**Kick-off: automatic liquid-liquid extractor, six stations**

Water-testing laboratories shake samples with solvent by hand, in separating funnels. They want a bench machine that does the mixing, rinsing and emptying. They run it daily and pay for its repairs. We plan 120 a year, as a mid-priced product.

**Work**
- Six 500 mL samples at once, in the laboratory's glass funnels: bulb 98 mm, 34° cone, ground neck 50/42, 321 mm tall. Their 250 mL funnels (same cone and neck, bulb about 80 mm) should fit too.
- The solvent is heavier than water and volatile, about 0.2 bar vapour pressure. Mixing must match hand shaking, be adjustable, lose little solvent and carry nothing from one sample to another.
- The operator judges the boundary by eye and draws off the extract by hand, into a receiver up to 60 mm tall.
- Afterwards all six funnels empty within 2 minutes and are rinsed. Waste goes to a solvent drum, with its solvent content reduced first.

**Place**
- A fume hood: at most 1,000 mm wide and 500 mm deep, with 1,200 mm clear height, including room to open the funnels. Settings are made from outside the hood.
- Two people carry it: at most 45 kg dry.
- 220 V, 50 Hz, 230 W. Water and waste lines are 10 mm tube.

**Loads and safety**
- The six filled funnels with their fittings weigh up to 10 kg.
- Whatever catches the waste under a funnel must bear a hand leaning on it with 100 N.
- Solvent vapour must not gather around the electrics. A leak inside, or a lost control link, must not leave the machine mixing, rinsing or emptying.

**Repair**
- One station's worn drive is changed within 30 minutes with ordinary tools, leaving the others in place.

Processes and suppliers are open.

The designer's answer:

### What the brief fixes

The funnels are glass, and the operator must see and reach all six stopcocks. The load is small: 10 kg on the funnels' seats and 100 N on a waste cup. Solvent is the harder problem. It evaporates, sinks, and attacks many plastics.

### Mixing without shaking the glass

| Option | At the brief's limits | Verdict |
|---|---|---|
| Shake the rack | 10 kg at ±20 mm and 5 Hz: 10 × 0.02 × 31.4² = 197 N, reversing, with every funnel clamped | loses |
| Bubble fresh air through | 5 min at 4 L/min is 20 L, which carries off about 5 L of solvent vapour | loses solvent |
| One gas pump for all | vapour and spray pass between samples | carries over |
| A closed gas loop per station | six small pumps, still glass | chosen |

Each pump drives gas down a dip tube and draws it back from the top of a chamber in the cap. A droplet trap drains into the pump, so spray returns to its own funnel.

The pump is a bought 24 V, 12 W diaphragm unit. Its diaphragm sweeps about 540 mm² × 2.5 mm = 1.35 mL, which is 4 L/min at 3,000 rpm. At 100 mbar the eccentric needs 10 kPa × 540 mm² × 1.25 mm = 7 mN m; the motor is rated at 28. Liquid over the dip tube's end gives at most 22 mbar, which leaves room for line losses. Its motor is brushless, at a higher price, because brushes could spark in vapour if the purge failed. PWM on a lead of its own sets the strength.

### One row, in front of a thin upright

Two rows of three would hide the rear stopcocks. They would also need a 295 mm shelf before a 240 mm upright: 535 mm, over the limit. One row at 130 mm pitch gives an 800 mm housing, with 12 mm between the 118 mm seat rings.

The base runs 180 mm forward of the panel, under all the glass. The front feet stand 145 mm forward, beyond the cups' front edge at 129 mm, so leaning on a cup can't tip the machine.

The shelf is 25 mm PP on seven gussets. The full load gives 100 N × 95 mm = 9.5 N m. The five inner gussets alone (10 × 76 mm) see about 0.2 MPa.

### Seats, caps and cups

The ring's cone touches the 500 mL funnel over 32 mm of height and narrows to 75.6 mm, which is less than the small funnel's bulb. A 32 mm slot lets the stem out to the front.

The cap is one PTFE piece with its knob, so a twist frees the taper. An O-ring squeezed 12 % seals it. A spray nut closes the chamber from below and throws rinse water at the glass through eight 1.2 mm jets.

The waste cup lifts 12 mm off a socket and comes out forward. That leaves 322 − 256 = 66 mm for the receiver.

The cup stands on a 3.42 mm stainless bracket. With 100 N on the cup's front edge, the bend sees 100 × 127 / 78 mm³ = 163 MPa, against a yield of about 210.

### Rinsing and emptying

Two 5 L/min diaphragm pumps stand in a drip well in the base, one for water and one for waste. Each serves a manifold with one port per station. Their motors are brushless, because leaked solvent would collect there.

- **Rinse:** a 0.8 mm valve orifice at 3 bar passes about 0.45 L/min, so six take 2.7 L/min. At a low level the stopcock passes less than that, so the water comes for 20 s at a time, 150 mL a funnel, with a minute to drain. Pressure on the plunger is 0.15 N; the coil gives 6 N.
- **Draining:** the stopcock's 2.4 mm bore sets the rate, with caps on or off. A full funnel stands 264 mm above its stem's end, so the bore passes at most about 4.5 mm² × 2.28 m/s = 10.3 mL/s. Six give 62 mL/s, and the pump takes up to 83. A 4 mm bore would pass up to 2.8 times as much, and with caps off the cups would overflow.
- **Air while draining:** with caps on, it comes in through a 1 mm throttle in each trap. That costs about 2.4 of the funnel's 26 mbar, and the inlet valve takes another 3 to open; a 0.6 mm throttle would cost 19.
- **Carbon:** a bought canister stands on a ledge on the left wall, where it is changed without opening the housing. It is fed from the top, so the bed drains.

### Vapour, electrics and control

Vapour sinks, so an 80 mm fan draws from the floor and blows out at the rear. Fresh air enters through louvres high in the rear cover and passes the electrics first. The fan always runs; a relay gives power to the other loads after a minute of purging, and drops when the fan's speed signal fails.

Supply and board sit behind a splash wall. The guard above it laps over its wet side. A wireless tablet works from outside the hood, while timers stay on the board. When the tablet's link is silent for 5 s, the board stops mixing and rinsing. An optical probe in the well drops the relay. So does a latching stop button on a lead, at the hood's front; the mains switch is inside the hood, and would stop the fan too.

Mixing with the waste pump running takes 5.3 A. Rinsing takes 6.5 A, or 156 W at 24 V, from a 200 W supply.

### Pieces for 120 machines a year

No piece justifies a mould, so plates are routed and round pieces turned.

| Pieces | Material | Process and what it asks |
|---|---|---|
| Base, panel, rear frame, shelf, gussets, wall strips | PP plate, 10 to 30 mm | routed; tenons place the main plates for hot-gas welding |
| Hood | PP, 8 mm | one strip bent hot, R40 corners |
| Splash wall, guard, canister ledge | PP, 5 mm | routed |
| Seat rings, cups, sockets | PP | turned; rings slotted |
| Caps, spray nuts, stopcock plugs, washers, nuts, handles | PTFE | turned; milled or drilled where needed |
| Manifolds | hollow PP rod | sawn, drilled and tapped |
| Cup brackets | stainless steel 304 | laser-cut, one bend |
| Pump rail, pump soles | galvanised steel DX51D | laser-cut; rail bent to a Z |
| Rear cover | aluminium 5052-H32 | punched, louvred, powder coated |
| Nameplate, badge | aluminium, acrylic | laser-cut |
| Control board | FR4 | etched and populated |

Pumps, valves, traps, fan, supply, funnels and fittings are bought. Gas tubes are 6 × 4 mm PTFE. Drain hoses are convoluted 10 mm PTFE, and only clean water runs in PU.

### Building and repairing it

Manifolds and liquid pumps go into the open well first. The walls get their fittings on the bench and are then welded on. The pump rail, tubes, electrics, guard and cover follow from the rear. The canister is next, and the glass with its caps, cups and outer tubes comes last.

Each mixing pump sits on its own sole plate. To change one, take off the cover (ten screws) and the guard (four), then undo two sole screws, two tubes and the motor's leads.

### Check against the brief

| Target | Verdict |
|---|---|
| Six 500 mL funnels | met: six seats with their 34° cone, six caps with their 50/42 taper |
| 250 mL funnels | to be tested: they touch only the last few millimetres of the cone; six dip tubes about 40 mm shorter must come in the box for them, and aren't in the model yet |
| Mixing like hand shaking, adjustable | strength adjustable; extraction to be tested |
| Little solvent lost, no carry-over | separate loops, but closed only once the traps' air inlets stay shut while mixing; to be tested |
| Boundary judged by eye, extract drawn off by hand | met: clear glass, a hand stopcock on each funnel in front of the panel |
| 60 mm receiver | met, 66 mm; it is held by hand, since the socket below is only 24 mm across |
| Empty in 2 minutes | to be tested; about a minute and a half expected with caps on, since the flow falls with the level |
| Rinsing | to be tested for coverage |
| Less solvent in the waste | not shown: 475 mL of carbon gives only 6 s at full flow, and dissolved solvent takes minutes. The bed must grow, or a buffer tank feed it slowly; then to be tested |
| 1,000 × 500 mm | met: about 957 mm from the canister to the last rinse loop, and 440 mm deep, or 468 where the 10 mm lines turn at R27 behind their unions |
| 1,200 mm clear height | met: about 825 standing, about 1,010 at most with a cap lifted clear |
| 45 kg | about 34 kg dry, estimated; to be weighed |
| 220 V, 230 W | 156 W on the 24 V side, without the stopcocks' magnets; mains draw to be tested with them |
| 10 mm lines | met: 10 mm push-in unions at the rear |
| Settings from outside the hood | provided by the wireless tablet; the radio link to be tested |
| 10 kg on the seats | met, 0.2 MPa in the gussets, against about 2 that welded PP bears for years |
| 100 N on a cup | the bracket holds, at 163 MPa; at its edge the cup overhangs the arm, so the socket's hold is to be tested |
| Vapour kept from the electrics | to be tested |
| Leak or lost link stops the pumps | a leak drops the relay, and a lost link stops mixing and rinsing after 5 s; both to be tested. Missed for emptying: open hand stopcocks drain on, and a cup holds only about 130 mL, so after a lost link the waste pump runs on until its timer ends. Each stopcock needs a shutting spring and a magnet on the relay's circuit that holds it open, and a lost link must then drop the relay too; the torque and the magnets' current have to be worked out |
| Pump change in 30 minutes | to be tested |
| Daily use, repairs paid by the laboratory | not shown: the mixing pump's life in hours and the price of a spare have to be asked of its maker |
| Mid-range cost | not costed |

These weak spots remain:

- The carbon is a polishing filter that needs frequent changes. How many runs one lasts has to be worked out from the solvent's solubility.
- The carbon holds the waste pump below its 83 mL/s. If less than 62 is left, six open stopcocks make the cups overflow, so this needs a test.
- The stop button, a failed fan or a leak stops the waste pump too. A full funnel's open stopcock then fills its cup in about 130 / 10.3 = 13 s, and the cup overflows. Until the stopcocks shut themselves, the operator has to shut them by hand.
- The trap must be made to order. One stroke in its 55 mL could swing the pressure by 1.35 / 55 × 1,013 = 25 mbar, which is the relief valve's setting. Its air inlet opens at only −3 mbar, so by this sum it lets air in at every stroke, and vapour is pushed out in return. The trap needs about 1.35 / 3 × 1,013 = 456 mL, or an inlet that is held shut during mixing; after that, the loop's tightness needs a test.
- If a stopcock is left shut during rinsing, an estimated 72 mbar lifts the cap with 12 N. The O-ring's grip must be proved. Each rinse valve must get its current through a sealed contact that only an open stopcock closes.
- PP cups and manifolds need a soak test in the chosen solvent.

Open points, not yet in the model that follows; all hold up its release:

- stopcocks: self-closing, and with it the relay's cut-off by a lost link
- stopcocks: rinse interlock
- droplet traps: larger volume, or an air inlet held shut during mixing
- carbon: larger bed or slower feed
- dip tubes for the 250 mL funnels

design.py (build123d, millimetres) builds the pieces and their assembly, and ends with product, the parts list, where each made piece names the folder of its shop programs. Its other words: bodies: what moves as one, the first standing still; joins: how the copies of a body hold; joints: a tree, each at 0 in the pose drawn; stops: copies that meet at the end of a range; loops: pins that close a linkage; cables: drawn only; order: each copy with the way it comes from, and how far; show: about six seconds of the product at work; beside: lies by the product; bends: pressed aside as the other moves; carries: the load of its use; yearly: how many are made in a year; spec: the ratings, loads, sizes and flows of such a product; drives: what moves each axis. Part 1 of 3:

FILE: design.py
"""Automatic liquid-liquid extractor: six 500 mL funnels, mixed by gas in closed loops, rinsed and drained by pumps."""

import math
from itertools import accumulate

from build123d import *

# x runs across the six stations, y to the rear from the front panel's face, z up from the bench.

STATIONS, PITCH = 6, 130
STATION_X = [(k - (STATIONS - 1) / 2) * PITCH for k in range(STATIONS)]
BAY_X = [x + PITCH / 2 for x in STATION_X[:-1]]  # midway between stations
FUNNEL_Y = -95  # axis of funnels, caps and cups

# Threads: (major diameter, pitch)
M2, M3, M4, M5, M6, M8 = (2, 0.4), (3, 0.5), (4, 0.7), (5, 0.8), (6, 1), (8, 1.25)
M12_FINE, M14_FINE, M20_FINE, M33_FINE = (12, 1.5), (14, 1), (20, 1.5), (33, 1.5)
G14, G14_CORE = (13.157, 1.337), 11.8  # ISO 228 G1/4
CLEAR_M3, CLEAR_M4, CLEAR_M5, UNION_HOLE, PORT_HOLE = 3.4, 4.5, 5.5, 14.5, 20.5
SPRING_WASHERS = {3: (6.2, 0.8), 4: (7.6, 0.9)}  # DIN 127 B: diameter, thickness
BREAK, LEAD_IN, BEVEL = 0.5, 1, 2  # chamfers of the turned pieces

# Housing: white PP plate, hot-gas welded
WIDTH, HEIGHT, CORNER_R, EDGE_R, PLATE = 800, 677, 40, 5, 10
DEPTH = 240  # of the upright
HOOD_T = 8
FOOT_H, FOOT_STUD, FOOT_X, FOOT_Y = 10, 18, 365, (-145, 232)
BASE_W, BASE_D, BASE_T, BASE_R, BASE_FRONT, BASE_UNDER_R = 810, 440, 30, 30, -180, 3
BASE_Y, BASE_TOP = BASE_FRONT + BASE_D / 2, FOOT_H + BASE_T
UPRIGHT_H = HEIGHT - BASE_TOP
WELL_W, WELL_D, WELL_DEEP, POCKET_R = 760, 200, 8, 15  # drip well under pumps and manifolds
FLOOR_Z = BASE_TOP - WELL_DEEP
FOOT_THREAD, CLIP_THREAD, FLOOR_THREAD = FOOT_STUD + 2, 15.5, 12  # depths of the base's blind threads
RELIEF_W, RELIEF_D, RELIEF_DEEP, RELIEF_Y, RELIEF_PITCH, RELIEFS = 156, 140, 20, -88, 170, 4  # pockets under the apron
GRIP_X, GRIP_Y, GRIP_W, GRIP_L, GRIP_DEEP = 395, 75, 70, 130, 12  # finger recesses under both ends, in line with the centre of mass
TENON_X, TENON_L, TENON_H, TENON_R = (-250, 250), 60, 6, 5
MORTISE_W, MORTISE_L, MORTISE_DEEP = PLATE + 0.2, TENON_L + 2 * TENON_R + PLATE + 1, TENON_H + 0.5
WINDOW_W, WINDOW_Z, WINDOW_H = 748, 390, 490  # service opening in the rear frame
PLATE_W, PLATE_H, PLATE_R, NAMEPLATE_T, NAMEPLATE_AT = 98, 38, 2, 0.91, (336, 118)
BADGE_W, BADGE_T, BADGE_AT = 88, 1.5, (-343, 621)
PLATE_SCREW_INSET, PLATE_HOLE = 5, 2.4  # tape doesn't hold on PP, so each plate has two small screws
NAMEPLATE_SCREWS, BADGE_SCREWS = ([(x + s * (w / 2 - PLATE_SCREW_INSET), z) for s in (-1, 1)] for w, (x, z) in ((PLATE_W, NAMEPLATE_AT), (BADGE_W, BADGE_AT)))

# Shelf, gussets and seat rings
SHELF_D, SHELF_T, SHELF_TOP, SHELF_R = 165, 25, 533, 3
SHELF_Z, SHELF_SCREW_Z, SHELF_SCREW_IN = SHELF_TOP - SHELF_T, SHELF_TOP - SHELF_T / 2, 16
SEAT_D, SLOT_W = 100, 32
GUSSET_L, GUSSET_H, END_GUSSET_H, END_GUSSET_R, GUSSET_TIP = 160, 76, 108, 340, 2
END_GUSSET_X = WIDTH / 2 - EDGE_R - PLATE / 2
PEG_DROP, PEG_L, PEG_H, PEG_R = 36, 24, 4, 3.5  # the gussets' tenons
PEG_SLOT_L, PEG_SLOT_DEEP = PEG_L + 2 * PEG_R + PLATE + 1, PEG_H + 0.5
RING_D, RING_H, RING_EDGE, RING_PLAY = 118, 7, 3, 0.2
RING_COLLAR = SHELF_T  # the cone runs on through the shelf, and so seats the 250 mL funnel too

# Funnel: borosilicate, 500 mL with 80 mL of room for solvent and bubbles, ground neck 50/42 with a 1:10 taper, stopcock barrel with a 1:5 taper
GLASS, STEM_D, STEM_BORE, STEM_END_Z = 2, 9, 5, 322
COCK_Z, CONE_Z, CONE_R, CONE_ANGLE, BELLY_Z, BELLY_R = 385, 404, 6, 17, 540, 38
NECK_Z, NECK_D, RIM_Z, RIM_D, BEAD = 586, 50, 643, 55, 2.5
JOINT_D, JOINT_L, JOINT_TAPER, JOINT_TOP = 50, 42, 1 / 10, 641
EAR_X, EAR_Z, EAR_D, EAR_WIRE = 33, 631, 12, 4.4
BARREL_X, BARREL_WALL = (-14, 13), 2.5

# Stopcock, along x from the funnel's axis
PLUG_D, PLUG_TAPER, PLUG_X, PLUG_BORE = 17, 1 / 5, (-16, 10.5), 2.4  # the bore sets how fast a funnel drains
PLUG_PLAY = 0.04  # the nut draws the taper tight, and has 2 mm in hand for wear; drawn with play
PLUG_HEAD_D, PLUG_HEAD_X, PLUG_END_X, PLUG_THREAD_X, PLUG_FLAT, PLUG_FLAT_X = 14, -31, 29, 15, 3.2, 11
HANDLE_HOLE, HANDLE_PRESS, HANDLE_L, HANDLE_X, HANDLE_R = 6, 0.1, 45, -24, 2
HANDLE_D = HANDLE_HOLE + HANDLE_PRESS  # knurled where it sits in the plug
WASHER_D, WASHER_T, WASHER_PLAY, WASHER_CORNER = 17, 5, 0.15, 1.25
COCK_RING_CORD, COCK_RING_GAP, NUT_D, NUT_T, NUT_BEVEL = 3.5, 3, 16, 8, 1.5
COCK_RING_X = BARREL_X[1] + WASHER_T + COCK_RING_GAP / 2

# Cap: a stopper in one piece with its knob, and a spray nut, both PTFE
STOPPER_Z, STOPPER_H, WAIST_D, WAIST_TOP, COLLAR_D, COLLAR_TOP = JOINT_TOP - JOINT_L, 93, 38, 48, 42, 50
KNOB_STEM_D, KNOB_D, KNOB_FROM, KNOB_CONE, KNOB_R = 23, 38, 74, 9, 4
COLLAR_CONE = (COLLAR_D - KNOB_STEM_D) / 2  # at 45 degrees
CHAMBER_D, CHAMBER_H, CHAMBER_THREAD = M33_FINE[0] - M33_FINE[1], 46, 15
NECK_RING_D, NECK_RING_CORD, NECK_RING_AT, NECK_RING_W = 42, 2.5, 6, 3.15  # squeezed 12 %, this O-ring seals the neck and holds the cap down
NIPPLE_AF, NIPPLE_IN, NIPPLE_H, NIPPLE_SOCKET, NIPPLE_BORE = 10, 10, 14, 9, 3
NIPPLE_THREAD, SPOT_D, SPOT_DEEP = NIPPLE_IN + 2, 12, 1  # the ports and their spot faces
GAS_PORT_Y, GAS_PORT_DRILLED, RETURN_Y, RETURN_D, PASSAGE_TOP = 9, 16, 7, 4, 79
SPOUT_WAY, SPOUT_HOLE = Vector(1, 0, 1).normalized(), 15
SPOUT_AT = Vector((COLLAR_D - COLLAR_CONE) / 2, 0, COLLAR_TOP + COLLAR_CONE / 2) - SPOUT_WAY * SPOT_DEEP
SPRAY_D, SPRAY_H, SPRAY_SPIGOT, SPRAY_BORE, SPRAY_FLOOR, SPRAY_EYE = 40, 12, 12, 26, 3, 6.5
SPRAY_JETS, JET_D, JET_Z, SPRAY_RELIEF_D, SPRAY_RELIEF_W = 8, 1.2, 4.5, 30.7, 2.65
DIP_LEAN, DIP_END_Y, DIP_END_Z = 4.5, 6, 422  # the dip tube's port leans, to aim it through the spray nut's eye
DIP_WAY, DIP_EYE = Vector(0, 0, -1).rotate(Axis.X, DIP_LEAN), Vector(0, 0, SPRAY_FLOOR / 2 - SPRAY_H)
DIP_AT = DIP_EYE + DIP_WAY * ((CHAMBER_H - DIP_EYE.Z) / DIP_WAY.Z - SPOT_DEEP)
FEED_L, FEED_POINT = (DIP_AT.Z - PASSAGE_TOP) / DIP_WAY.Z, 1.5  # ends in the point of its drill
CAP_TOP = STOPPER_Z + STOPPER_H

# Drain cup and its bracket
CUP_D, CUP_H, CUP_Z, CUP_WALL, CUP_R = 68, 60, 244, 2.5, 4
CUP_FLOOR, CUP_LEDGE, CUP_SUMP, CUP_BORE, SIEVE_D, SIEVE_T = 20, 3, 15, 24.5, 62, 0.8  # coned floor, with a sieve on its ledge
CUP_SOCKET_D, CUP_SOCKET_H = CUP_BORE - 0.2, 12  # the cup lifts off its socket, to make room for a receiver
CUP_RING_D, CUP_RING_CORD, CUP_RING_AT, CUP_GLAND_D, CUP_GLAND_W = 21, 2, 6, 21.1, 2.65  # squeezed 15 %
CUP_SCREW_X, CUP_SCREW_Z, BRACKET_W, BRACKET_BAR_W, BRACKET_BAR_H, BRACKET_HOLE = 29, 267, 40, 72, 14, 13.5
BRACKET_T, BRACKET_R = 3.42, 5  # 10 gauge
BRACKET_Z = CUP_Z - BRACKET_T
DRAIN_Z, DRAIN_HOLE, DRAIN_RIM_D = 194, 14, 19

# Tubes and their fittings; the inner 6 mm tubes are bent hot over a spring
TUBE_D, HOSE_D, TUBE_WALL, SOFT_WALL = 6, 10, 1, 1.75
TUBE_IN, HOSE_IN = 9, 10  # depths of the sockets of pumps, valves, traps and elbows
ARCH_X, ARCH_Y, ARCH_TOP = 27, 145, 820  # 400 of free tube lets the cap rise 225, until its dip tube is out of the funnel
RINSE_X, RINSE_Z = 36, 628
UNION_AF, UNION_OUT, UNION_IN, UNION_SOCKET, UNION_NUT = 17, 9, 26, 16, (17, 2.5)  # 6 mm bulkhead union
PORT_AF, PORT_OUT, PORT_IN, PORT_SOCKET, PORT_NUT = 24, 16, 26, 20, (24, 3)  # 10 mm bulkhead union
ELBOW_DROP, ELBOW_REACH, ELBOW_THREAD = 12, 20, 11
INLET_AT, OUTLET_AT = (225, 112), (-350, 105)  # water and waste at the rear (x, z)

# Carbon canister on the left wall
CAN_X, CAN_Y, CAN_Z, CAN_D, CAN_L, CAN_NECK, CAN_COLLET = -458, 180, 399, 54, 276, 11, 4
CAN_PORT_RISE, CAN_TOP_PORT_Y, CAN_CLIP_RISE, CAN_SCREW_Y = 205, 125, 105, 9
CAN_CLIP_T = 3
LEDGE_L, LEDGE_W, LEDGE_T, LEDGE_SLOT, LEDGE_R = 84, 50, 5, 22, 6  # the forked ledge that it stands on
CAN_SCREWS = [(CAN_Y + dy, CAN_Z + dz) for dz in (-CAN_CLIP_RISE, CAN_CLIP_RISE) for dy in (-CAN_SCREW_Y, CAN_SCREW_Y)]
CAN_PORTS = [(CAN_Y, CAN_Z - CAN_PORT_RISE), (CAN_TOP_PORT_Y, CAN_Z + CAN_PORT_RISE)]

# Mixing pumps, their rail and the droplet traps
SHEET = 1.52  # 16 gauge, with an inner bend radius of the same size
RAIL_L, RAIL_Z, RAIL_UP, RAIL_DOWN = 692, 500, 32, 25
WALL_Y, WALL_T, WALL_W, WALL_H, WALL_Z = 160, 5, 744, 206, 433
GUARD_H, GUARD_Z = 128, 594  # the wall's upper part comes off alone, to change a pump
LAP_H, LAP_DEEP = 6.5, 2.6  # rebates: the guard's lip hangs on the wet side of the wall's
RAIL_SCREW_Z, EARTH_X, EARTH_STUD_L, CLINCH_HOLE = 487, (200, 216, 232), 16, 5.4
PUMP_Y, PUMP_HOLES, PUMP_W, PUMP_CASE_L, PUMP_CASE_H, PUMP_HEAD_H = 38, (25.7, 18.9), 31.2, 30, 36, 24
PUMP_AXIS, PUMP_MOTOR_D, PUMP_MOTOR_L, PUMP_SHAFT, THROW = 16, 31, 82, 4, 1.25
PUMP_HEAD_W, PUMP_FLANGE_T, PUMP_CHAMBER_D, DIAPHRAGM_D, ROD_PLATE_D = 38, 4, 32, 36, 20  # the 4 L/min head
PUMP_PORT_X, PUMP_PORT_Z, PUMP_PORT_L, PUMP_TAB_X, PUMP_TAB_L = 7.55, 50, 14, 9, 7
DECK_Z = RAIL_Z + SHEET
PUMP_Z = DECK_Z + SHEET
SOLE_W, SOLE_FRONT, SOLE_BAR_W, SOLE_BAR_D, SOLE_SCREW_X, SOLE_SCREW_Y, SOLE_R = 34, 22, 64, 20, 24, 100, 3  # each pump's sole plate is screwed down from above
SOLE_SCREWS = [(x + s * SOLE_SCREW_X, SOLE_SCREW_Y) for x in STATION_X for s in (-1, 1)]
EARS_L, PUMP_SCREW_ROOM, DECK_DRAIN_D, DECK_DRAINS = 2 * STATION_X[-1] + SOLE_BAR_W, 7, 12, [(x, 70) for x in BAY_X]
PUMP_SCREWS = [(x + i * PUMP_HOLES[0] / 2, PUMP_Y + j * PUMP_HOLES[1] / 2) for x in STATION_X for i in (-1, 1) for j in (-1, 1)]
TRAP_X, TRAP_Z, TRAP_W, TRAP_D, TRAP_H, TRAP_PORT_GAP, TRAP_SCREW_IN = 54, 630, 16, 58, 24, 64, 12
VENT_Y, VENT_DROP, BOWL_Y, BOWL_D, TRAP_WALL = 26, 30, 44, 19, 2
SURGE_L, SURGE_INSET, SURGE_FALL = 82, 9, 5  # the trap's surge chamber, between its two ports; the floor falls to the bowl
AIR_THROTTLE = 1  # in the trap's air inlet: wide enough to leave a capped funnel's rate to its stopcock
RISER_Y, GROMMET_HOLE, GROMMET_LIP = 46, 10, 2
RISERS = [(x + dx, y) for x in STATION_X[:-1] for dx, y in ((RINSE_X, RISER_Y), (TRAP_X, VENT_Y))]  # the last station's pass the rail's end

# Manifolds, valves and liquid pumps in the drip well
MANIFOLD_D, MANIFOLD_BORE, MANIFOLD_L, MANIFOLD_THREAD, MANIFOLD_DRILLED = 30, 10, 700, 13, 16
WASTE_Y, WATER_Y, PORT_RISE, PORT_THREAD = 45, 105, 16, 9
CLIP_BAND, CLIP_W, CLIP_LINER, CLIP_REACH, CLIP_END = 1, 15, 1.8, 26, 33.5  # the long tab leaves room for a socket spanner
MANIFOLD_Z = FLOOR_Z + CLIP_BAND + CLIP_LINER + MANIFOLD_D / 2
CLIPS = [(x, WASTE_Y, 1) for x in (-245, 245)] + [(x, WATER_Y, -1) for x in (-275, 275)]  # x, y, side of the screw; each clip slides along the rod to its hole until the screw draws it shut
TEE_H, SIDE_PORT_Z, SIDE_PORT_L = 34, 12, 20
SEAT_Z, ORIFICE, LIFT, VALVE_BODY_H, COIL_H = 14, 0.8, 1.5, 26, 30
LIQUID_X, LIQUID_Y, LIQUID_AXIS, LIQUID_PORT_Y, LIQUID_PORT_X = 200, 165, 36, 15, 59
LIQUID_HOLES, LIQUID_FOOT_T, LIQUID_MOTOR_END = [(x, y) for x in (15, 60) for y in (-31, 31)], 6, 75
LIQUID_SCREWS = [(s * (LIQUID_X - x), LIQUID_Y + y) for s in (-1, 1) for x, y in LIQUID_HOLES]
STRAINER_L, PROBE_AT, PROBE_T, PROBE_X, PROBE_H = 56, (0, 170), 6, 12, 22

# Purge fan: it draws air from the floor, where solvent vapour sinks, and blows it out at the rear
FAN_Z, FAN_S, FAN_T, FAN_P, FAN_HOLE, FAN_FLANGE, FAN_BORE, FAN_HUB, FAN_BLADES, FAN_ARM = 88, 80, 25, 71.5, 4.3, 4, 76.4, 35, 7, 3
FAN_SCREWS = [(i * FAN_P / 2, j * FAN_P / 2) for i in (-1, 1) for j in (-1, 1)]
GRILLE_L, GRILLE_W, GRILLE_X = 66, 7.5, [11 * (k - 2.5) for k in range(6)]

# Electrics behind the splash wall
STRIP_W, STRIP_H, STRIP_Z, STRIP_SCREW_X, WALL_SCREW_Z, GUARD_SCREW_Z = 44, 280, 460, 360, (345, 515), (545, 580)
STRIP_X = WIDTH / 2 - HOOD_T - STRIP_W / 2
WALL_SCREWS, GUARD_SCREWS = ([(s * STRIP_SCREW_X, z) for s in (-1, 1) for z in heights] for heights in (WALL_SCREW_Z, GUARD_SCREW_Z))
STRIP_HOLES = [(STRIP_SCREW_X - STRIP_X, z - STRIP_Z) for z in WALL_SCREW_Z + GUARD_SCREW_Z]
WALL_BACK = WALL_Y + WALL_T
UPPER_LOOM_Z, LOWER_LOOM_Z, SADDLE_POST, SADDLE_EYE = PUMP_Z + PUMP_AXIS, 342, 8, (9, 11)
SADDLES = [(x, UPPER_LOOM_Z) for x in (-260, -150, -78, 30, 150, 260)] + [(x, LOWER_LOOM_Z) for x in (-260, -124, -74, 30, 130, 260)]
SUPPLY_AT, SUPPLY_SIZE, SUPPLY_STEP, TERMINAL_PITCH = (180, 412), (215, 115, 30), 17, 9.5
SUPPLY_HOLES = [(x, y) for x in (-75, 75) for y in (-25, 25)]
TERMINALS = [-49.75 + k * TERMINAL_PITCH for k in range(9)]  # three +V, three -V, earth, N, L
BOARD_AT, BOARD_W, BOARD_H, BOARD_T, BOARD_R, BOARD_HOLE, STANDOFF_H = (-70, 415), 170, 100, 1.6, 3, 3.2, 10
BOARD_HOLES = [(x, y) for x in (-80, 0, 80) for y in (-45, 45)]
MIX_SOCKETS = [(x, 44) for x in (62, 42, 22, -22, -42, -62)]  # as seen from the rear; station 1 first
VALVE_SOCKETS = [(x, -44) for x in (46, 30, 14, -14, -30, -46)]
LIQUID_SOCKETS, PROBE_SOCKET, FAN_SOCKET, POWER_SOCKET, STOP_SOCKET = [(62, -43), (-62, -43)], (76, -27), (-8, -12), (-74, -12), (-56, -12)
PH_PITCH, XH_PITCH, VH_PITCH, VH_HOLE, PLUG_H = 2, 2.5, 3.96, 1.7, 10  # the probe's and the stop button's PH plugs fit no 24 V header
POWER_PITCH = 2 * VH_PITCH  # JST B2P3-VH, three ways without the middle pin: the supply's and the pumps' plugs close no circuit on each other's headers
MAINS_AT, MAINS_CUT, MAINS_CUT_R, MAINS_SCREW_X = (198, 385), (27.5, 47.5), 2, 20  # IEC 60320 C14 inlet in the right wall (y, z), beside the supply's terminals
LUG_T, LUG_REACH, LUG_H, LOCK_WASHER_T, M4_NUT = 0.75, 11, 12, 0.5, (7, 3.2)
COVER_W, COVER_H, COVER_R, COVER_STUD = 786, 520, 6, (0, -50)
COVER_BREAK = 0.3  # chamfer of the rear cover's rim and of its louvres' lips
COVER_SCREWS = [(x, y) for x in (-384, 384) for y in (-185, 0, 185)] + [(x, y) for x in (-130, 130) for y in (-253, 253)]
LOUVRE_L, LOUVRE_W, LOUVRE_H, LOUVRE_PITCH, LOUVRE_COUNT, LOUVRE_BANKS = 80, 12, 5, (110, 22), (6, 4), (60, 190)  # fresh air enters high, over the electrics

# Tablet in its folding cover
TABLET_AT, TABLET_TURN, TABLET_LEAN, TABLET_SIZE, SCREEN_SIZE = (565, -18, 0), -65, 19, (242, 140, 12), (190, 90)
SCREEN_Y, FOLIO_T, FOLIO_H, FOLIO_SPREAD = -7, 5, 156, 128

# Stop button on its lead, which leaves through a gland in the rear frame
STOP_AT, STOP_W, STOP_H, STOP_HEAD_D, STOP_HEAD_H, STOP_LEAD = (500, -150, 0), 68, 52, 40, 26, 5
GLAND_AT, GLAND_HOLE, GLAND_AF, GLAND_OUT, GLAND_IN, GLAND_NUT = (120, 80), 12.5, 15, 12, 15, (15, 2.8)

UP, DOWN = (Align.CENTER, Align.CENTER, Align.MIN), (Align.CENTER, Align.CENTER, Align.MAX)


def half_section(*points):
    """The outline (radius, z) of a round piece."""
    with BuildSketch(Plane.XZ) as section:
        Polygon(*points, align=None)
    return section.sketch


def hexagon(across_flats, z=0):
    with BuildSketch(Plane.XY.offset(z)) as section:
        RegularPolygon(across_flats / 2, 6, major_radius=False)
    return section.sketch


def bore(d, depth):
    """A flat-bottomed hole, down from the present locations."""
    Cylinder(d / 2, depth, align=DOWN, mode=Mode.SUBTRACT)


def tapped(thread, depth):
    """A blind thread, with its core hole two pitches deeper."""
    d, pitch = thread
    bore(d, depth)
    bore(d - pitch, depth + 2 * pitch)


def facing(at, way, x_dir=None):
    """The place at which a piece's z axis points that way."""
    return Plane(origin=at, x_dir=x_dir, z_dir=way).location


def on_front(x, y, z):
    return facing((x, y, z), (0, -1, 0), (1, 0, 0))


def on_rear(x, y, z):
    """Seen from behind, the piece's x runs to the right and its y up."""
    return facing((x, y, z), (0, 1, 0), (-1, 0, 0))


def cone_r(z):
    """Outer radius of the funnel's cone."""
    return CONE_R + (z - CONE_Z) * math.tan(math.radians(CONE_ANGLE))


def joint_r(z):
    return (JOINT_D - (JOINT_TOP - z) * JOINT_TAPER) / 2


def plug_r(x):
    return (PLUG_D - (x - PLUG_X[0]) * PLUG_TAPER) / 2


# ---- Housing


def make_base():
    with BuildPart() as base:
        with BuildSketch(), Locations((0, BASE_Y)):
            RectangleRounded(BASE_W, BASE_D, BASE_R)
        extrude(amount=BASE_T)
        fillet(base.edges().group_by(Axis.Z)[-1], EDGE_R)
        fillet(base.edges().group_by(Axis.Z)[0], BASE_UNDER_R)
        with BuildSketch(Plane.XY.offset(BASE_T)), Locations((0, DEPTH / 2)):
            RectangleRounded(WELL_W, WELL_D, POCKET_R)
        extrude(amount=-WELL_DEEP, mode=Mode.SUBTRACT)
        with BuildSketch(Plane.XY.offset(BASE_T)), Locations([(x, y) for x in TENON_X for y in (PLATE / 2, DEPTH - PLATE / 2)]):
            SlotOverall(MORTISE_L, MORTISE_W)
        extrude(amount=-MORTISE_DEEP, mode=Mode.SUBTRACT)
        with BuildSketch(), Locations((0, RELIEF_Y)), GridLocations(RELIEF_PITCH, 0, RELIEFS, 1):
            RectangleRounded(RELIEF_W, RELIEF_D, POCKET_R)
        extrude(amount=RELIEF_DEEP, mode=Mode.SUBTRACT)
        with BuildSketch(), Locations([(s * GRIP_X, GRIP_Y) for s in (-1, 1)]):
            RectangleRounded(GRIP_W, GRIP_L, POCKET_R)
        extrude(amount=GRIP_DEEP, mode=Mode.SUBTRACT)
        with Locations((0, 0, BASE_T - WELL_DEEP)):
            with Locations([(x, y + side * CLIP_REACH) for x, y, side in CLIPS]):
                tapped(M6, CLIP_THREAD)
            with Locations(*LIQUID_SCREWS, PROBE_AT):
                tapped(M4, FLOOR_THREAD)
        with Locations([facing((s * FOOT_X, y, 0), (0, 0, -1)) for s in (-1, 1) for y in FOOT_Y]):
            tapped(M6, FOOT_THREAD)
    return base.part


def upright_outline():
    """Front panel and rear frame: round top corners, and two tenons that stand in the base."""
    with BuildSketch() as outline:
        Rectangle(WIDTH, UPRIGHT_H, align=(Align.CENTER, Align.MIN))
        fillet(outline.vertices().group_by(Axis.Y)[-1], CORNER_R)
        with Locations([(x, 0) for x in TENON_X]):
            Rectangle(TENON_L, TENON_H, align=(Align.CENTER, Align.MAX))
        fillet([v for v in outline.vertices().group_by(Axis.Y)[1] if abs(v.X) < WIDTH / 2 - 1], TENON_R)
    return outline.sketch


def rim_edges(plate):
    """The sides and top of an upright plate's outer face."""
    return [e for e in plate.faces().sort_by(Axis.Z)[-1].outer_wire().edges() if e.center().Y > 1]


# Holes of the front panel as (x, z): diameter or thread
PANEL_HOLES = {DRAIN_HOLE: [(x, DRAIN_Z) for x in STATION_X], CLEAR_M5: [(x, SHELF_SCREW_Z) for x in BAY_X], CLEAR_M4: [(x + TRAP_X, TRAP_Z) for x in STATION_X],
               UNION_HOLE: [(x + RINSE_X, RINSE_Z) for x in STATION_X]}
PANEL_THREADS = {M2: NAMEPLATE_SCREWS + BADGE_SCREWS, M4: [(x + s * CUP_SCREW_X, CUP_SCREW_Z) for x in STATION_X for s in (-1, 1)]}
GUSSET_X = [-END_GUSSET_X, *BAY_X, END_GUSSET_X]


def make_front_panel():
    with BuildPart() as panel:
        extrude(upright_outline(), PLATE)
        fillet(rim_edges(panel), EDGE_R)
        with BuildSketch(Plane.XY.offset(PLATE)), Locations([(x, SHELF_Z - PEG_DROP - BASE_TOP) for x in GUSSET_X]):
            SlotOverall(PEG_SLOT_L, MORTISE_W, rotation=90)
        extrude(amount=-PEG_SLOT_DEEP, mode=Mode.SUBTRACT)
        for d, places in [*PANEL_HOLES.items(), *[(thread[0], places) for thread, places in PANEL_THREADS.items()]]:
            with Locations([(x, z - BASE_TOP, PLATE) for x, z in places]):
                bore(d, PLATE)
    return panel.part


ARCH_PORTS = [(x + s * ARCH_X, ARCH_Y) for x in STATION_X for s in (-1, 1)]


def make_hood():
    """Sides and top in one sheet, bent hot over a form."""
    with BuildPart() as hood:
        with BuildSketch(Plane.XZ.offset(-PLATE)) as section:
            with Locations((0, -CORNER_R)):
                RectangleRounded(WIDTH, UPRIGHT_H + CORNER_R, CORNER_R, align=(Align.CENTER, Align.MIN))
                RectangleRounded(WIDTH - 2 * HOOD_T, UPRIGHT_H + CORNER_R - HOOD_T, CORNER_R - HOOD_T, align=(Align.CENTER, Align.MIN), mode=Mode.SUBTRACT)
            Rectangle(WIDTH, CORNER_R, align=(Align.CENTER, Align.MAX), mode=Mode.SUBTRACT)
        extrude(amount=DEPTH - 2 * PLATE, dir=(0, 1, 0))
        with Locations([(x, y, UPRIGHT_H) for x, y in ARCH_PORTS]):
            bore(UNION_HOLE, HOOD_T)
        for d, places in ((PORT_HOLE, CAN_PORTS), (CLEAR_M4, CAN_SCREWS)):
            with Locations([facing((-WIDTH / 2, y, z - BASE_TOP), (-1, 0, 0)) for y, z in places]):
                bore(d, HOOD_T)
        inlet = Plane.YZ.offset(WIDTH / 2).shift_origin((WIDTH / 2, MAINS_AT[0], MAINS_AT[1] - BASE_TOP))
        with BuildSketch(inlet):
            RectangleRounded(*MAINS_CUT, MAINS_CUT_R)
            with GridLocations(2 * MAINS_SCREW_X, 0, 2, 1):
                Circle(M3[0] / 2)
        extrude(amount=-HOOD_T, mode=Mode.SUBTRACT)
    return hood.part


def ledge_outline():
    """The side wall lies on x = 0; the fork takes the canister's neck."""
    with BuildSketch() as outline:
        Rectangle(LEDGE_L, LEDGE_W, align=(Align.MAX, Align.CENTER))
        with Locations((CAN_X + WIDTH / 2, 0)):
            Circle(LEDGE_SLOT / 2, mode=Mode.SUBTRACT)
            Rectangle(LEDGE_L, LEDGE_SLOT, align=(Align.MAX, Align.CENTER), mode=Mode.SUBTRACT)
        fillet(outline.vertices().group_by(Axis.X)[0], LEDGE_R)
    return outline.sketch


def make_canister_ledge():
    with BuildPart() as ledge:
        extrude(ledge_outline(), LEDGE_T)
    return ledge.part


def make_rear_frame():
    with BuildPart() as frame:
        extrude(upright_outline(), PLATE)
        fillet(rim_edges(frame), EDGE_R)
        with BuildSketch():
            with Locations((0, WINDOW_Z - BASE_TOP)):
                RectangleRounded(WINDOW_W, WINDOW_H, POCKET_R)
            with Locations([(x, FAN_Z - BASE_TOP) for x in GRILLE_X]):
                SlotOverall(GRILLE_L, GRILLE_W, rotation=90)
        extrude(amount=PLATE, mode=Mode.SUBTRACT)
        with Locations([(x, y + FAN_Z - BASE_TOP, PLATE) for x, y in FAN_SCREWS]):
            bore(CLEAR_M4, PLATE)
        with Locations([(x, y + WINDOW_Z - BASE_TOP, PLATE) for x, y in COVER_SCREWS]):
            bore(M4[0], PLATE)
        with Locations([(-x, z - BASE_TOP, PLATE) for x, z in (INLET_AT, OUTLET_AT)]):
            bore(PORT_HOLE, PLATE)
        with Locations((-GLAND_AT[0], GLAND_AT[1] - BASE_TOP, PLATE)):
            bore(GLAND_HOLE, PLATE)
    return frame.part


def make_wall_strip():
    with BuildPart() as strip:
        Box(STRIP_W, STRIP_H, PLATE, align=UP)
        with Locations([(x, y, PLATE) for x, y in STRIP_HOLES]):
            bore(M4[0], PLATE)
    return strip.part


def shelf_outline():
    with BuildSketch() as outline:
        Rectangle(WIDTH, SHELF_D, align=(Align.CENTER, Align.MAX))
        with Locations([(x, FUNNEL_Y) for x in STATION_X]):
            Circle(SEAT_D / 2, mode=Mode.SUBTRACT)
            Rectangle(SLOT_W, SHELF_D, align=(Align.CENTER, Align.MAX), mode=Mode.SUBTRACT)
        fillet(outline.vertices().group_by(Axis.Y)[0], SHELF_R)
    return outline.sketch


def make_shelf():
    with BuildPart() as shelf:
        extrude(shelf_outline(), SHELF_T)
        with Locations([facing((x, 0, SHELF_T / 2), (0, 1, 0)) for x in BAY_X]):
            tapped(M5, SHELF_SCREW_IN)
    return shelf.part


def gusset_outline(height, hollow=None):
    """The shelf lies on y = 0, the panel on x = 0; the free edge is straight, or hollow with that radius."""
    with BuildSketch() as outline:
        with BuildLine():
            Polyline((GUSSET_L, -GUSSET_TIP), (GUSSET_L, 0), (0, 0), (0, -height), (GUSSET_TIP, -height))
            if hollow:
                RadiusArc((GUSSET_TIP, -height), (GUSSET_L, -GUSSET_TIP), hollow)
            else:
                Line((GUSSET_TIP, -height), (GUSSET_L, -GUSSET_TIP))
        make_face()
        with Locations((0, -PEG_DROP)):
            Rectangle(PEG_H, PEG_L, align=(Align.MAX, Align.CENTER))
        fillet([v for v in outline.vertices() if abs(v.X) < 0.01 and -height + 1 < v.Y < -1], PEG_R)
    return outline.sketch


def make_gusset():
    with BuildPart() as gusset:
        extrude(gusset_outline(GUSSET_H), PLATE, dir=(0, 0, 1))
    return gusset.part


def make_end_gusset():
    with BuildPart() as gusset:
        extrude(gusset_outline(END_GUSSET_H, END_GUSSET_R), PLATE, dir=(0, 0, 1))
    return gusset.part


def make_seat_ring():
    """Its bore has the funnel's cone; the slot lets the stem pass."""
    collar = (SEAT_D - RING_PLAY) / 2
    with BuildPart() as ring:
        revolve(half_section((cone_r(SHELF_TOP - RING_COLLAR), -RING_COLLAR), (collar - LEAD_IN, -RING_COLLAR), (collar, LEAD_IN - RING_COLLAR), (collar, 0), (RING_D / 2, 0),
                             (RING_D / 2, RING_H), (cone_r(SHELF_TOP + RING_H), RING_H)), Axis.Z)
        fillet(ring.edges().group_by(Axis.Z)[-1].sort_by(SortBy.LENGTH)[-1], RING_EDGE)
        Box(SLOT_W, RING_D, RING_D, align=(Align.CENTER, Align.MAX, Align.CENTER), mode=Mode.SUBTRACT)
    return ring.part


def make_nameplate():
    with BuildPart() as plate:
        with BuildSketch():
            RectangleRounded(PLATE_W, PLATE_H, PLATE_R)
            with GridLocations(PLATE_W - 2 * PLATE_SCREW_INSET, 0, 2, 1):
                Circle(PLATE_HOLE / 2, mode=Mode.SUBTRACT)
        extrude(amount=NAMEPLATE_T)
    return plate.part


def make_badge():
    with BuildPart() as badge:
        with BuildSketch():
            RectangleRounded(BADGE_W, PLATE_H, PLATE_R)
            with GridLocations(BADGE_W - 2 * PLATE_SCREW_INSET, 0, 2, 1):
                Circle(PLATE_HOLE / 2, mode=Mode.SUBTRACT)
        extrude(amount=BADGE_T)
    return badge.part


def louvre(lip_break=0):
    """A hood that stands open along its lower edge; its lip is broken along the top and down both ends."""
    with BuildPart() as wedge:
        with BuildSketch(Plane.YZ):
            Polygon((-LOUVRE_W / 2, 0), (LOUVRE_W / 2, 0), (-LOUVRE_W / 2, LOUVRE_H), align=None)
        extrude(amount=LOUVRE_L / 2, both=True)
        with BuildSketch(Plane.XZ):
            Trapezoid(LOUVRE_L, LOUVRE_H, 45, align=(Align.CENTER, Align.MIN))
        extrude(amount=LOUVRE_W, both=True, mode=Mode.INTERSECT)
        if lip_break:
            chamfer(wedge.faces().sort_by(Axis.Y)[0].edges().sort_by(Axis.Z)[1:], lip_break)
    return wedge.part


def make_rear_cover():
    with BuildPart() as cover:
        with BuildSketch():
            RectangleRounded(COVER_W, COVER_H, COVER_R)
            with Locations(COVER_SCREWS):
                Circle(CLEAR_M4 / 2, mode=Mode.SUBTRACT)
            with Locations(COVER_STUD):
                Circle(M4[0] / 2, mode=Mode.SUBTRACT)
        extrude(amount=SHEET)
        chamfer(cover.faces().sort_by(Axis.Z)[-1].outer_wire().edges(), COVER_BREAK)
        for hood, z, mode in ((louvre(COVER_BREAK), SHEET, Mode.ADD), (louvre(), 0, Mode.SUBTRACT)):
            with Locations([(0, y, z) for y in LOUVRE_BANKS]), GridLocations(*LOUVRE_PITCH, *LOUVRE_COUNT):
                add(hood, mode=mode)
    return cover.part


def make_foot():  # rubber foot 25 x 10 with an M6 stud
    with BuildPart() as foot:
        Cone(10.5, 12.5, FOOT_H, align=DOWN)
        Cylinder(M6[0] / 2, FOOT_STUD, align=UP)
    return foot.part


# ---- Funnel, stopcock and cap


def bulb_section(wall):
    """Stem, cone and shoulder of the funnel, that far inside its outer face."""
    lean = math.radians(CONE_ANGLE)
    centre = Vector(cone_r(BELLY_Z) - BELLY_R * math.cos(lean), BELLY_Z + BELLY_R * math.sin(lean))
    radius, neck = BELLY_R - wall, joint_r(NECK_Z) if wall else NECK_D / 2
    stem, top = STEM_BORE / 2 if wall else STEM_D / 2, joint_r(RIM_Z) if wall else RIM_D / 2
    belly = centre + Vector(math.cos(lean), -math.sin(lean)) * radius
    shoulder = Vector(neck, centre.Y + math.sqrt(radius**2 - (neck - centre.X) ** 2))
    with BuildSketch(Plane.XZ) as section:
        with BuildLine():
            Polyline(shoulder, *([(neck, NECK_Z)] if wall else []), (top, RIM_Z), (0, RIM_Z), (0, STEM_END_Z), (stem, STEM_END_Z), (stem, CONE_Z - 5), (CONE_R - wall, CONE_Z), belly)
            RadiusArc(belly, shoulder, -radius)
        make_face()
    return section.sketch


def barrel_section(wall):
    with BuildSketch(Plane.XY.offset(COCK_Z)) as section:
        Polygon((BARREL_X[0], 0), *[(x, plug_r(x) + wall) for x in BARREL_X], (BARREL_X[1], 0), align=None)
    return section.sketch


def make_funnel():
    cock = Axis((0, 0, COCK_Z), (1, 0, 0))
    with BuildPart() as funnel:
        revolve(bulb_section(0), Axis.Z)
        revolve(barrel_section(BARREL_WALL), cock)
        with Locations((0, 0, RIM_Z - BEAD - 0.2)):
            Torus(RIM_D / 2 - 0.5, BEAD)
        with Locations([(s * EAR_X, 0, EAR_Z) for s in (-1, 1)]):
            Torus(EAR_D / 2, EAR_WIRE / 2, rotation=(90, 0, 0))
        revolve(bulb_section(GLASS), Axis.Z, mode=Mode.SUBTRACT)
        revolve(barrel_section(0), cock, mode=Mode.SUBTRACT)
    return funnel.part


def make_plug():
    """Along z; the flat on its thread keys the washer."""
    big, small = (plug_r(x) - PLUG_PLAY / 2 for x in PLUG_X)
    head, thread = PLUG_HEAD_D / 2, M8[0] / 2
    with BuildPart() as plug:
        revolve(half_section((0, PLUG_HEAD_X), (head - BEVEL, PLUG_HEAD_X), (head, PLUG_HEAD_X + BEVEL), (head, PLUG_X[0]), (big, PLUG_X[0]), (small, PLUG_X[1]), (thread, PLUG_X[1]),
                             (thread, PLUG_END_X - LEAD_IN), (thread - LEAD_IN, PLUG_END_X), (0, PLUG_END_X)), Axis.Z)
        for d, z in ((PLUG_BORE, 0), (HANDLE_HOLE, HANDLE_X)):
            with Locations((0, 0, z)):
                Cylinder(d / 2, PLUG_D, rotation=(90, 0, 0), mode=Mode.SUBTRACT)
        with Locations((0, PLUG_FLAT, PLUG_FLAT_X)):
            Box(PLUG_D, PLUG_D, PLUG_END_X, align=(Align.CENTER, Align.MIN, Align.MIN), mode=Mode.SUBTRACT)
    return plug.part


def make_handle():
    with BuildPart() as handle:
        Cylinder(HANDLE_D / 2, HANDLE_L)
        fillet(handle.edges().filter_by(GeomType.CIRCLE), HANDLE_R)
    return handle.part


def washer_hole():
    with BuildSketch() as hole:
        Circle(M8[0] / 2 + WASHER_PLAY)
        with Locations((0, PLUG_FLAT + WASHER_PLAY)):
            Rectangle(WASHER_D, WASHER_D, align=(Align.CENTER, Align.MIN), mode=Mode.SUBTRACT)
        fillet(hole.vertices().group_by(Axis.Y)[-1], WASHER_CORNER)
    return hole.sketch


def make_plug_washer():
    with BuildPart() as washer:
        Cylinder(WASHER_D / 2, WASHER_T, align=UP)
        extrude(washer_hole(), WASHER_T, mode=Mode.SUBTRACT)
    return washer.part


def make_plug_nut():
    with BuildPart() as nut:
        Cylinder(NUT_D / 2, NUT_T, align=UP)
        chamfer(nut.edges().sort_by(Axis.Z)[-1], NUT_BEVEL)
        Hole(M8[0] / 2)
    return nut.part


def make_o_ring(bore_d, cord):
    with BuildPart() as ring:
        Torus((bore_d + cord) / 2, cord / 2)
    return ring.part


def make_stopper():
    """Ground-joint taper 50/42. The front passage feeds the dip tube; the rear one draws the gas from the top of the chamber, where the rinse water comes in too."""
    collar, stem, knob, chamber = COLLAR_D / 2, KNOB_STEM_D / 2, KNOB_D / 2, CHAMBER_D / 2
    with BuildPart() as stopper:
        revolve(half_section((chamber, 0), (joint_r(STOPPER_Z) - BREAK, 0), (joint_r(STOPPER_Z + BREAK), BREAK), (JOINT_D / 2, JOINT_L), (WAIST_D / 2, JOINT_L), (WAIST_D / 2, WAIST_TOP),
                             (collar, WAIST_TOP), (collar, COLLAR_TOP), (stem, COLLAR_TOP + COLLAR_CONE), (stem, KNOB_FROM), (knob, KNOB_FROM + KNOB_CONE), (knob, STOPPER_H),
                             (0, STOPPER_H), (0, CHAMBER_H), (chamber, CHAMBER_H)), Axis.Z)
        fillet(stopper.edges().sort_by(Axis.Z)[-1], KNOB_R)
        with BuildSketch(Plane.XZ), Locations((NECK_RING_D / 2, NECK_RING_AT)):
            Rectangle(2 * NECK_RING_CORD, NECK_RING_W, align=(Align.MIN, Align.CENTER))
        revolve(axis=Axis.Z, mode=Mode.SUBTRACT)
        Cylinder(M33_FINE[0] / 2, CHAMBER_THREAD, align=UP, mode=Mode.SUBTRACT)
        with Locations([(0, s * GAS_PORT_Y, STOPPER_H) for s in (-1, 1)]):
            bore(M6[0], NIPPLE_THREAD)
            bore(M6[0] - M6[1], GAS_PORT_DRILLED)
        with Locations((0, RETURN_Y, PASSAGE_TOP)):
            bore(RETURN_D, PASSAGE_TOP - CHAMBER_H)
        with Locations(facing(DIP_AT, DIP_WAY)):
            Cylinder(SPOT_D / 2, 2 * SPOT_DEEP, align=UP, mode=Mode.SUBTRACT)
            bore(M6[0], NIPPLE_THREAD)
            bore(M6[0] - M6[1], FEED_L)
            with Locations((0, 0, -FEED_L)):
                Cone(0, (M6[0] - M6[1]) / 2, FEED_POINT, align=DOWN, mode=Mode.SUBTRACT)
        with Locations(facing(SPOUT_AT, SPOUT_WAY)):
            Cylinder(SPOT_D / 2, 2 * SPOT_DEEP, align=UP, mode=Mode.SUBTRACT)
            bore(M6[0], SPOUT_HOLE)
    return stopper.part


def make_spray_nut():  # shuts the chamber against splashes; its jets throw the rinse water at the glass
    rim, thread, relief, top = SPRAY_D / 2, M33_FINE[0] / 2, SPRAY_RELIEF_D / 2, SPRAY_H + SPRAY_SPIGOT
    with BuildPart() as nut:
        revolve(half_section((SPRAY_EYE / 2, 0), (rim - BEVEL, 0), (rim, BEVEL), (rim, SPRAY_H), (relief, SPRAY_H), (relief, SPRAY_H + SPRAY_RELIEF_W), (thread, SPRAY_H + SPRAY_RELIEF_W),
                             (thread, top - LEAD_IN), (thread - LEAD_IN, top), (SPRAY_BORE / 2, top), (SPRAY_BORE / 2, SPRAY_FLOOR), (SPRAY_EYE / 2, SPRAY_FLOOR)), Axis.Z)
        with Locations((0, 0, JET_Z)), PolarLocations(SPRAY_BORE / 2, SPRAY_JETS):
            Cylinder(JET_D / 2, SPRAY_D - SPRAY_BORE + 2, rotation=(0, 90, 0), mode=Mode.SUBTRACT)
    return nut.part


def make_cup():
    outer, inner, sump = CUP_D / 2, CUP_D / 2 - CUP_WALL, CUP_BORE / 2
    with BuildPart() as cup:
        revolve(half_section((sump + LEAD_IN, 0), (outer, 0), (outer, CUP_H), (inner, CUP_H), (inner, CUP_FLOOR), (inner - CUP_LEDGE, CUP_FLOOR), (sump, CUP_SUMP), (sump, LEAD_IN)), Axis.Z)
        fillet(cup.edges().group_by(Axis.Z)[0].sort_by(SortBy.LENGTH)[-1], CUP_R)
    return cup.part


def make_cup_socket():  # the elbow screws into it and clamps it to the bracket
    outer, thread = CUP_SOCKET_D / 2, G14[0] / 2
    with BuildPart() as socket:
        revolve(half_section((thread, 0), (outer, 0), (outer, CUP_SOCKET_H - LEAD_IN), (outer - LEAD_IN, CUP_SOCKET_H), (thread, CUP_SOCKET_H)), Axis.Z)
        with BuildSketch(Plane.XZ), Locations((CUP_GLAND_D / 2, CUP_RING_AT)):
            Rectangle(2 * CUP_RING_CORD, CUP_GLAND_W, align=(Align.MIN, Align.CENTER))
        revolve(axis=Axis.Z, mode=Mode.SUBTRACT)
    return socket.part


def make_sieve():
    with BuildPart() as sieve:
        Cylinder(SIEVE_D / 2, SIEVE_T, align=UP)
        with GridLocations(10, 10, 4, 4):
            Hole(3)
    return sieve.part


def make_cup_bracket():  # its upright bar lies on y = 0, the cup stands on its arm
    top = CUP_SCREW_Z - BRACKET_Z + BRACKET_BAR_H / 2
    with BuildPart() as bracket:
        with BuildSketch(Plane.YZ) as side:
            Polygon((FUNNEL_Y, 0), (0, 0), (0, top), (-BRACKET_T, top), (-BRACKET_T, BRACKET_T), (FUNNEL_Y, BRACKET_T), align=None)
            fillet(side.vertices().sort_by_distance((0, 0, 0))[0], BRACKET_R + BRACKET_T)
            fillet(side.vertices().sort_by_distance((-BRACKET_T, BRACKET_T, 0))[0], BRACKET_R)
        extrude(amount=BRACKET_W / 2, both=True)
        with BuildSketch(Plane.XZ), Locations((0, CUP_SCREW_Z - BRACKET_Z)):
            SlotOverall(BRACKET_BAR_W, BRACKET_BAR_H)
            with GridLocations(2 * CUP_SCREW_X, 0, 2, 1):
                Circle(CLEAR_M4 / 2, mode=Mode.SUBTRACT)
        extrude(amount=BRACKET_T)
        with Locations((0, FUNNEL_Y)):
            Cylinder(BRACKET_W / 2, BRACKET_T, align=UP)
            Hole(BRACKET_HOLE / 2)
    return bracket.part


# ---- Inner frame


DECK_HOLES = {PUMP_SCREW_ROOM: PUMP_SCREWS, CLINCH_HOLE: SOLE_SCREWS, GROMMET_HOLE: RISERS, DECK_DRAIN_D: DECK_DRAINS}


def make_pump_rail():
    """A Z section: its front flange goes on the panel, its rear flange on the splash wall."""
    front, rear = PLATE + SHEET, WALL_Y - SHEET
    with BuildPart() as rail:
        with BuildSketch(Plane.YZ) as side:
            Polygon((PLATE, 0), (rear, 0), (rear, -RAIL_DOWN), (WALL_Y, -RAIL_DOWN), (WALL_Y, SHEET), (front, SHEET), (front, RAIL_UP), (PLATE, RAIL_UP), align=None)
            for corner, radius in (((PLATE, 0), 2 * SHEET), ((WALL_Y, SHEET), 2 * SHEET), ((front, SHEET), SHEET), ((rear, 0), SHEET)):
                fillet(side.vertices().sort_by_distance((*corner, 0))[0], radius)
        extrude(amount=RAIL_L / 2, both=True)
        with Locations((0, SOLE_SCREW_Y)):
            Box(EARS_L, SOLE_BAR_D, SHEET, align=UP)  # ears for the outer pumps' screws
        for d, places in DECK_HOLES.items():
            with Locations([(x, y, SHEET) for x, y in places]):
                bore(d, SHEET)
        with Locations([on_rear(x, front, SHELF_SCREW_Z - RAIL_Z) for x in BAY_X]):
            bore(CLEAR_M5, SHEET)
        for d, places in ((CLINCH_HOLE, BAY_X), (M4[0], EARTH_X)):
            with Locations([on_rear(x, WALL_Y, RAIL_SCREW_Z - RAIL_Z) for x in places]):
                bore(d, SHEET)
    return rail.part


def sole_outline():
    with BuildSketch() as outline:
        with Locations((0, SOLE_FRONT)):
            Rectangle(SOLE_W, SOLE_SCREW_Y - SOLE_FRONT, align=(Align.CENTER, Align.MIN))
        with Locations((0, SOLE_SCREW_Y)):
            Rectangle(SOLE_BAR_W, SOLE_BAR_D)
        fillet(outline.vertices(), SOLE_R)
    return outline.sketch


def make_pump_sole():
    """The heads of the pump's own screws hang under it, and find its place in the rail's holes."""
    with BuildPart() as sole:
        extrude(sole_outline(), SHEET)
        with Locations((0, PUMP_Y, SHEET)), GridLocations(*PUMP_HOLES, 2, 2):
            bore(CLEAR_M3, SHEET)
        with Locations((0, SOLE_SCREW_Y, SHEET)), GridLocations(2 * SOLE_SCREW_X, 0, 2, 1):
            bore(CLEAR_M4, SHEET)
    return sole.part


# Holes of the splash wall as (x, z); a screw, a nut or a grommet fills each
SUPPLY_SCREWS = [(SUPPLY_AT[0] + x, SUPPLY_AT[1] + y) for x, y in SUPPLY_HOLES]
BOARD_SCREWS = [(BOARD_AT[0] - x, BOARD_AT[1] + y) for x, y in BOARD_HOLES]
RAIL_SCREWS = [(x, RAIL_SCREW_Z) for x in BAY_X]
EARTH_STUDS = [(x, RAIL_SCREW_Z) for x in EARTH_X]
LEAD_HOLES = [(x, UPPER_LOOM_Z) for x in STATION_X]
WALL_HOLES = {CLEAR_M4: WALL_SCREWS + RAIL_SCREWS + EARTH_STUDS + SUPPLY_SCREWS, CLEAR_M3: BOARD_SCREWS + SADDLES, GROMMET_HOLE: LEAD_HOLES}


def make_splash_wall():
    with BuildPart() as wall:
        with BuildSketch():
            RectangleRounded(WALL_W, WALL_H, EDGE_R)
            for d, places in WALL_HOLES.items():
                with Locations([(-x, z - WALL_Z) for x, z in places]):
                    Circle(d / 2, mode=Mode.SUBTRACT)
        extrude(amount=WALL_T)
        with Locations((0, WALL_H / 2)):
            Box(WALL_W, LAP_H, LAP_DEEP, align=(Align.CENTER, Align.MAX, Align.MIN), mode=Mode.SUBTRACT)
    return wall.part

def make_pump_guard():
    with BuildPart() as guard:
        with BuildSketch():
            RectangleRounded(WALL_W, GUARD_H, EDGE_R)
            with Locations([(x, z - GUARD_Z) for x, z in GUARD_SCREWS]):
                Circle(CLEAR_M4 / 2, mode=Mode.SUBTRACT)
        extrude(amount=WALL_T)
        with Locations((0, -GUARD_H / 2, WALL_T)):
            Box(WALL_W, LAP_H, LAP_DEEP, align=(Align.CENTER, Align.MIN, Align.MAX), mode=Mode.SUBTRACT)
    return guard.part


def make_manifold():
    """Hollow PP rod with six G1/4 ports on top and one at each end; taper studs seal in them with PTFE tape, one turn past hand-tight."""
    with BuildPart() as manifold:
        with BuildSketch(Plane.YZ):
            Circle(MANIFOLD_D / 2)
            Circle(MANIFOLD_BORE / 2, mode=Mode.SUBTRACT)
        extrude(amount=MANIFOLD_L / 2, both=True)
        with Locations([(x, 0, MANIFOLD_D / 2) for x in STATION_X]):
            bore(G14[0], MANIFOLD_THREAD)
            bore(G14_CORE, MANIFOLD_DRILLED)
        with Locations([facing((s * MANIFOLD_L / 2, 0, 0), (s, 0, 0)) for s in (-1, 1)]):
            bore(G14[0], MANIFOLD_THREAD)
            bore(G14_CORE, MANIFOLD_DRILLED)
    return manifold.part


def make_control_board():
    with BuildPart() as board:
        with BuildSketch():
            RectangleRounded(BOARD_W, BOARD_H, BOARD_R)
            with Locations(BOARD_HOLES):
                Circle(BOARD_HOLE / 2, mode=Mode.SUBTRACT)
            for pitch, places in ((POWER_PITCH, [POWER_SOCKET]), (VH_PITCH, LIQUID_SOCKETS)):
                with Locations(places), GridLocations(pitch, 0, 2, 1):
                    Circle(VH_HOLE / 2, mode=Mode.SUBTRACT)
        extrude(amount=BOARD_T)
    return board.part


# ---- Pumps and valves (bought)

PUMP_MOTOR_END = PUMP_CASE_L / 2 + PUMP_MOTOR_L


def make_pump_crankcase():
    with BuildPart() as case:
        Box(PUMP_W, PUMP_CASE_L, PUMP_CASE_H, align=UP)
        with Locations((0, 0, PUMP_CASE_H)):
            Box(PUMP_HEAD_W, PUMP_HEAD_W, PUMP_FLANGE_T, align=DOWN)
            bore(PUMP_CHAMBER_D, 2 * THROW)  # room under the diaphragm
        with Locations((0, 0, 3)):
            Box(22, 24, PUMP_CASE_H, align=UP, mode=Mode.SUBTRACT)
        with BuildSketch(Plane.YZ), Locations((0, 19)), GridLocations(4, 15, 4, 2):
            Rectangle(1.6, 8)
        extrude(amount=PUMP_W, both=True, mode=Mode.SUBTRACT)
        with Locations(on_rear(0, PUMP_CASE_L / 2, PUMP_AXIS)):
            bore(PUMP_SHAFT + 0.06, 4)
        with GridLocations(*PUMP_HOLES, 2, 2):
            Cylinder(M3[0] / 2, 5.6, align=UP, mode=Mode.SUBTRACT)
    return case.part


def make_pump_motor():
    with BuildPart() as motor:
        with Locations(on_rear(0, PUMP_MOTOR_END, PUMP_AXIS)):
            Cylinder(PUMP_MOTOR_D / 2, PUMP_MOTOR_L, align=DOWN)
            Cylinder(5, 3, align=UP)
            with Locations((-PUMP_TAB_X, 0), (PUMP_TAB_X, 0), (0, PUMP_TAB_X)):  # the upper tab takes the PWM lead
                Box(0.5, 2.8, PUMP_TAB_L, align=UP)
            bore(PUMP_SHAFT + 0.06, PUMP_MOTOR_L)
            with Locations((0, 0, -8)):
                bore(23, 40)
    return motor.part


def make_pump_rotor():
    """Armature, shaft and eccentric, along y."""
    with BuildPart() as rotor:
        with Locations(on_rear(0, PUMP_MOTOR_END - 1, 0)):
            Cylinder(PUMP_SHAFT / 2, PUMP_MOTOR_END - 1, align=DOWN)
            with Locations((0, 0, -7.2)):
                Cylinder(11, 39.6, align=DOWN)
        with Locations(on_rear(THROW, -2.5, 0)):
            Cylinder(4, 6, align=UP)
        with Locations(on_rear(-THROW, 3.5, 0)):
            Cylinder(7, 4, align=UP)  # counterweight
    return rotor.part


def make_pump_rod():
    """With the ball bearing 688 in its eye; the plate on top carries the diaphragm."""
    with BuildPart() as rod:
        with BuildSketch(Plane.XZ):
            with Locations((THROW, 0)):
                Circle(9.5)
            Rectangle(5, PUMP_CASE_H - PUMP_AXIS, align=(Align.CENTER, Align.MIN))
            with Locations((THROW, 0)):
                Circle(4.02, mode=Mode.SUBTRACT)
        extrude(amount=2.5, both=True)
        with Locations((0, 0, PUMP_CASE_H - PUMP_AXIS)):
            Cylinder(ROD_PLATE_D / 2, 1.5, align=DOWN)
    return rod.part


def make_pump_diaphragm():
    with BuildPart() as diaphragm:
        Cylinder(DIAPHRAGM_D / 2, 1, align=UP)
    return diaphragm.part


def make_pump_head():
    with BuildPart() as head:
        Box(PUMP_HEAD_W, PUMP_HEAD_W, PUMP_HEAD_H, align=UP)
        fillet(head.edges().filter_by(Axis.Z), 2)
        with Locations((0, 0, PUMP_HEAD_H)), GridLocations(30, 30, 2, 2):
            Cylinder(3, 3.5, align=UP)  # screw heads
        Cylinder(DIAPHRAGM_D / 2, 1, align=UP, mode=Mode.SUBTRACT)
        Cylinder(PUMP_CHAMBER_D / 2, 4, align=UP, mode=Mode.SUBTRACT)  # pumping chamber
        with GridLocations(2 * PUMP_PORT_X, 0, 2, 1):
            Cylinder(2, PUMP_PORT_Z - PUMP_CASE_H + 2, align=UP, mode=Mode.SUBTRACT)  # the check valves sit in these ways
        with Locations([on_rear(s * PUMP_PORT_X, PUMP_CASE_L / 2 + PUMP_PORT_L, PUMP_PORT_Z - PUMP_CASE_H) for s in (-1, 1)]):
            Cylinder(6.5, PUMP_PORT_L, align=DOWN)
            bore(TUBE_D, TUBE_IN)
            bore(3.6, PUMP_PORT_L + PUMP_CASE_L / 2)
    return head.part


def make_liquid_pump():
    """Motor, pump head and foot; both ports face -x."""
    with BuildPart() as pump:
        with Locations((37.5, 0)):
            Box(60, 74, LIQUID_FOOT_T, align=UP)
            Box(40, 24, LIQUID_AXIS, align=UP)
        fillet(pump.edges().filter_by(Axis.Z), 4)
        with BuildSketch(Plane.YZ.offset(5)), Locations((0, LIQUID_AXIS)):
            RectangleRounded(54, 54, 10)
        extrude(amount=-50)
        with Locations(facing((LIQUID_MOTOR_END, 0, LIQUID_AXIS), (1, 0, 0), (0, 1, 0))):
            Cylinder(22, LIQUID_MOTOR_END - 5, align=DOWN)
            with GridLocations(2 * PUMP_TAB_X, 0, 2, 1):
                Box(0.5, 4.8, PUMP_TAB_L, align=UP)
            bore(5.06, 82)
            with Locations((0, 0, -10)):
                bore(32, 50)
            with Locations((0, 0, -76)):
                bore(36, 18)
        with Locations([facing((-LIQUID_PORT_X, s * LIQUID_PORT_Y, LIQUID_AXIS), (-1, 0, 0)) for s in (-1, 1)]):
            Cylinder(8, 14, align=DOWN)
            bore(HOSE_D, HOSE_IN)
            bore(7, 24)
        with Locations((26 - LIQUID_PORT_X, 0, LIQUID_AXIS)):
            Box(8, 40, 20, mode=Mode.SUBTRACT)  # valve and diaphragm chambers
        with Locations(LIQUID_HOLES):
            Hole(CLEAR_M4 / 2)
    return pump.part


def make_liquid_pump_rotor():
    """Armature, shaft and wobble plate, along x."""
    with BuildPart() as rotor:
        with Locations(facing((LIQUID_MOTOR_END - 3, 0, 0), (1, 0, 0))):
            Cylinder(2.5, 82, align=DOWN)
            with Locations((0, 0, -7.2)):
                Cylinder(15.5, 49.6, align=DOWN)
        with Locations((-10, 0, 0)):
            Cylinder(15, 6, rotation=(0, 84, 0))
    return rotor.part


def stud_end(length):
    """A fitting's 1/4 inch pipe stud below z = 0; a taper is drawn straight."""
    Cylinder(G14[0] / 2, length, align=DOWN)


def side_port(length, z, tube):
    """A fitting's branch toward +x, with the socket for its tube."""
    with Locations(facing((length, 0, z), (1, 0, 0))):
        Cylinder(tube / 2 + 2, length, align=DOWN)
        bore(tube, HOSE_IN)
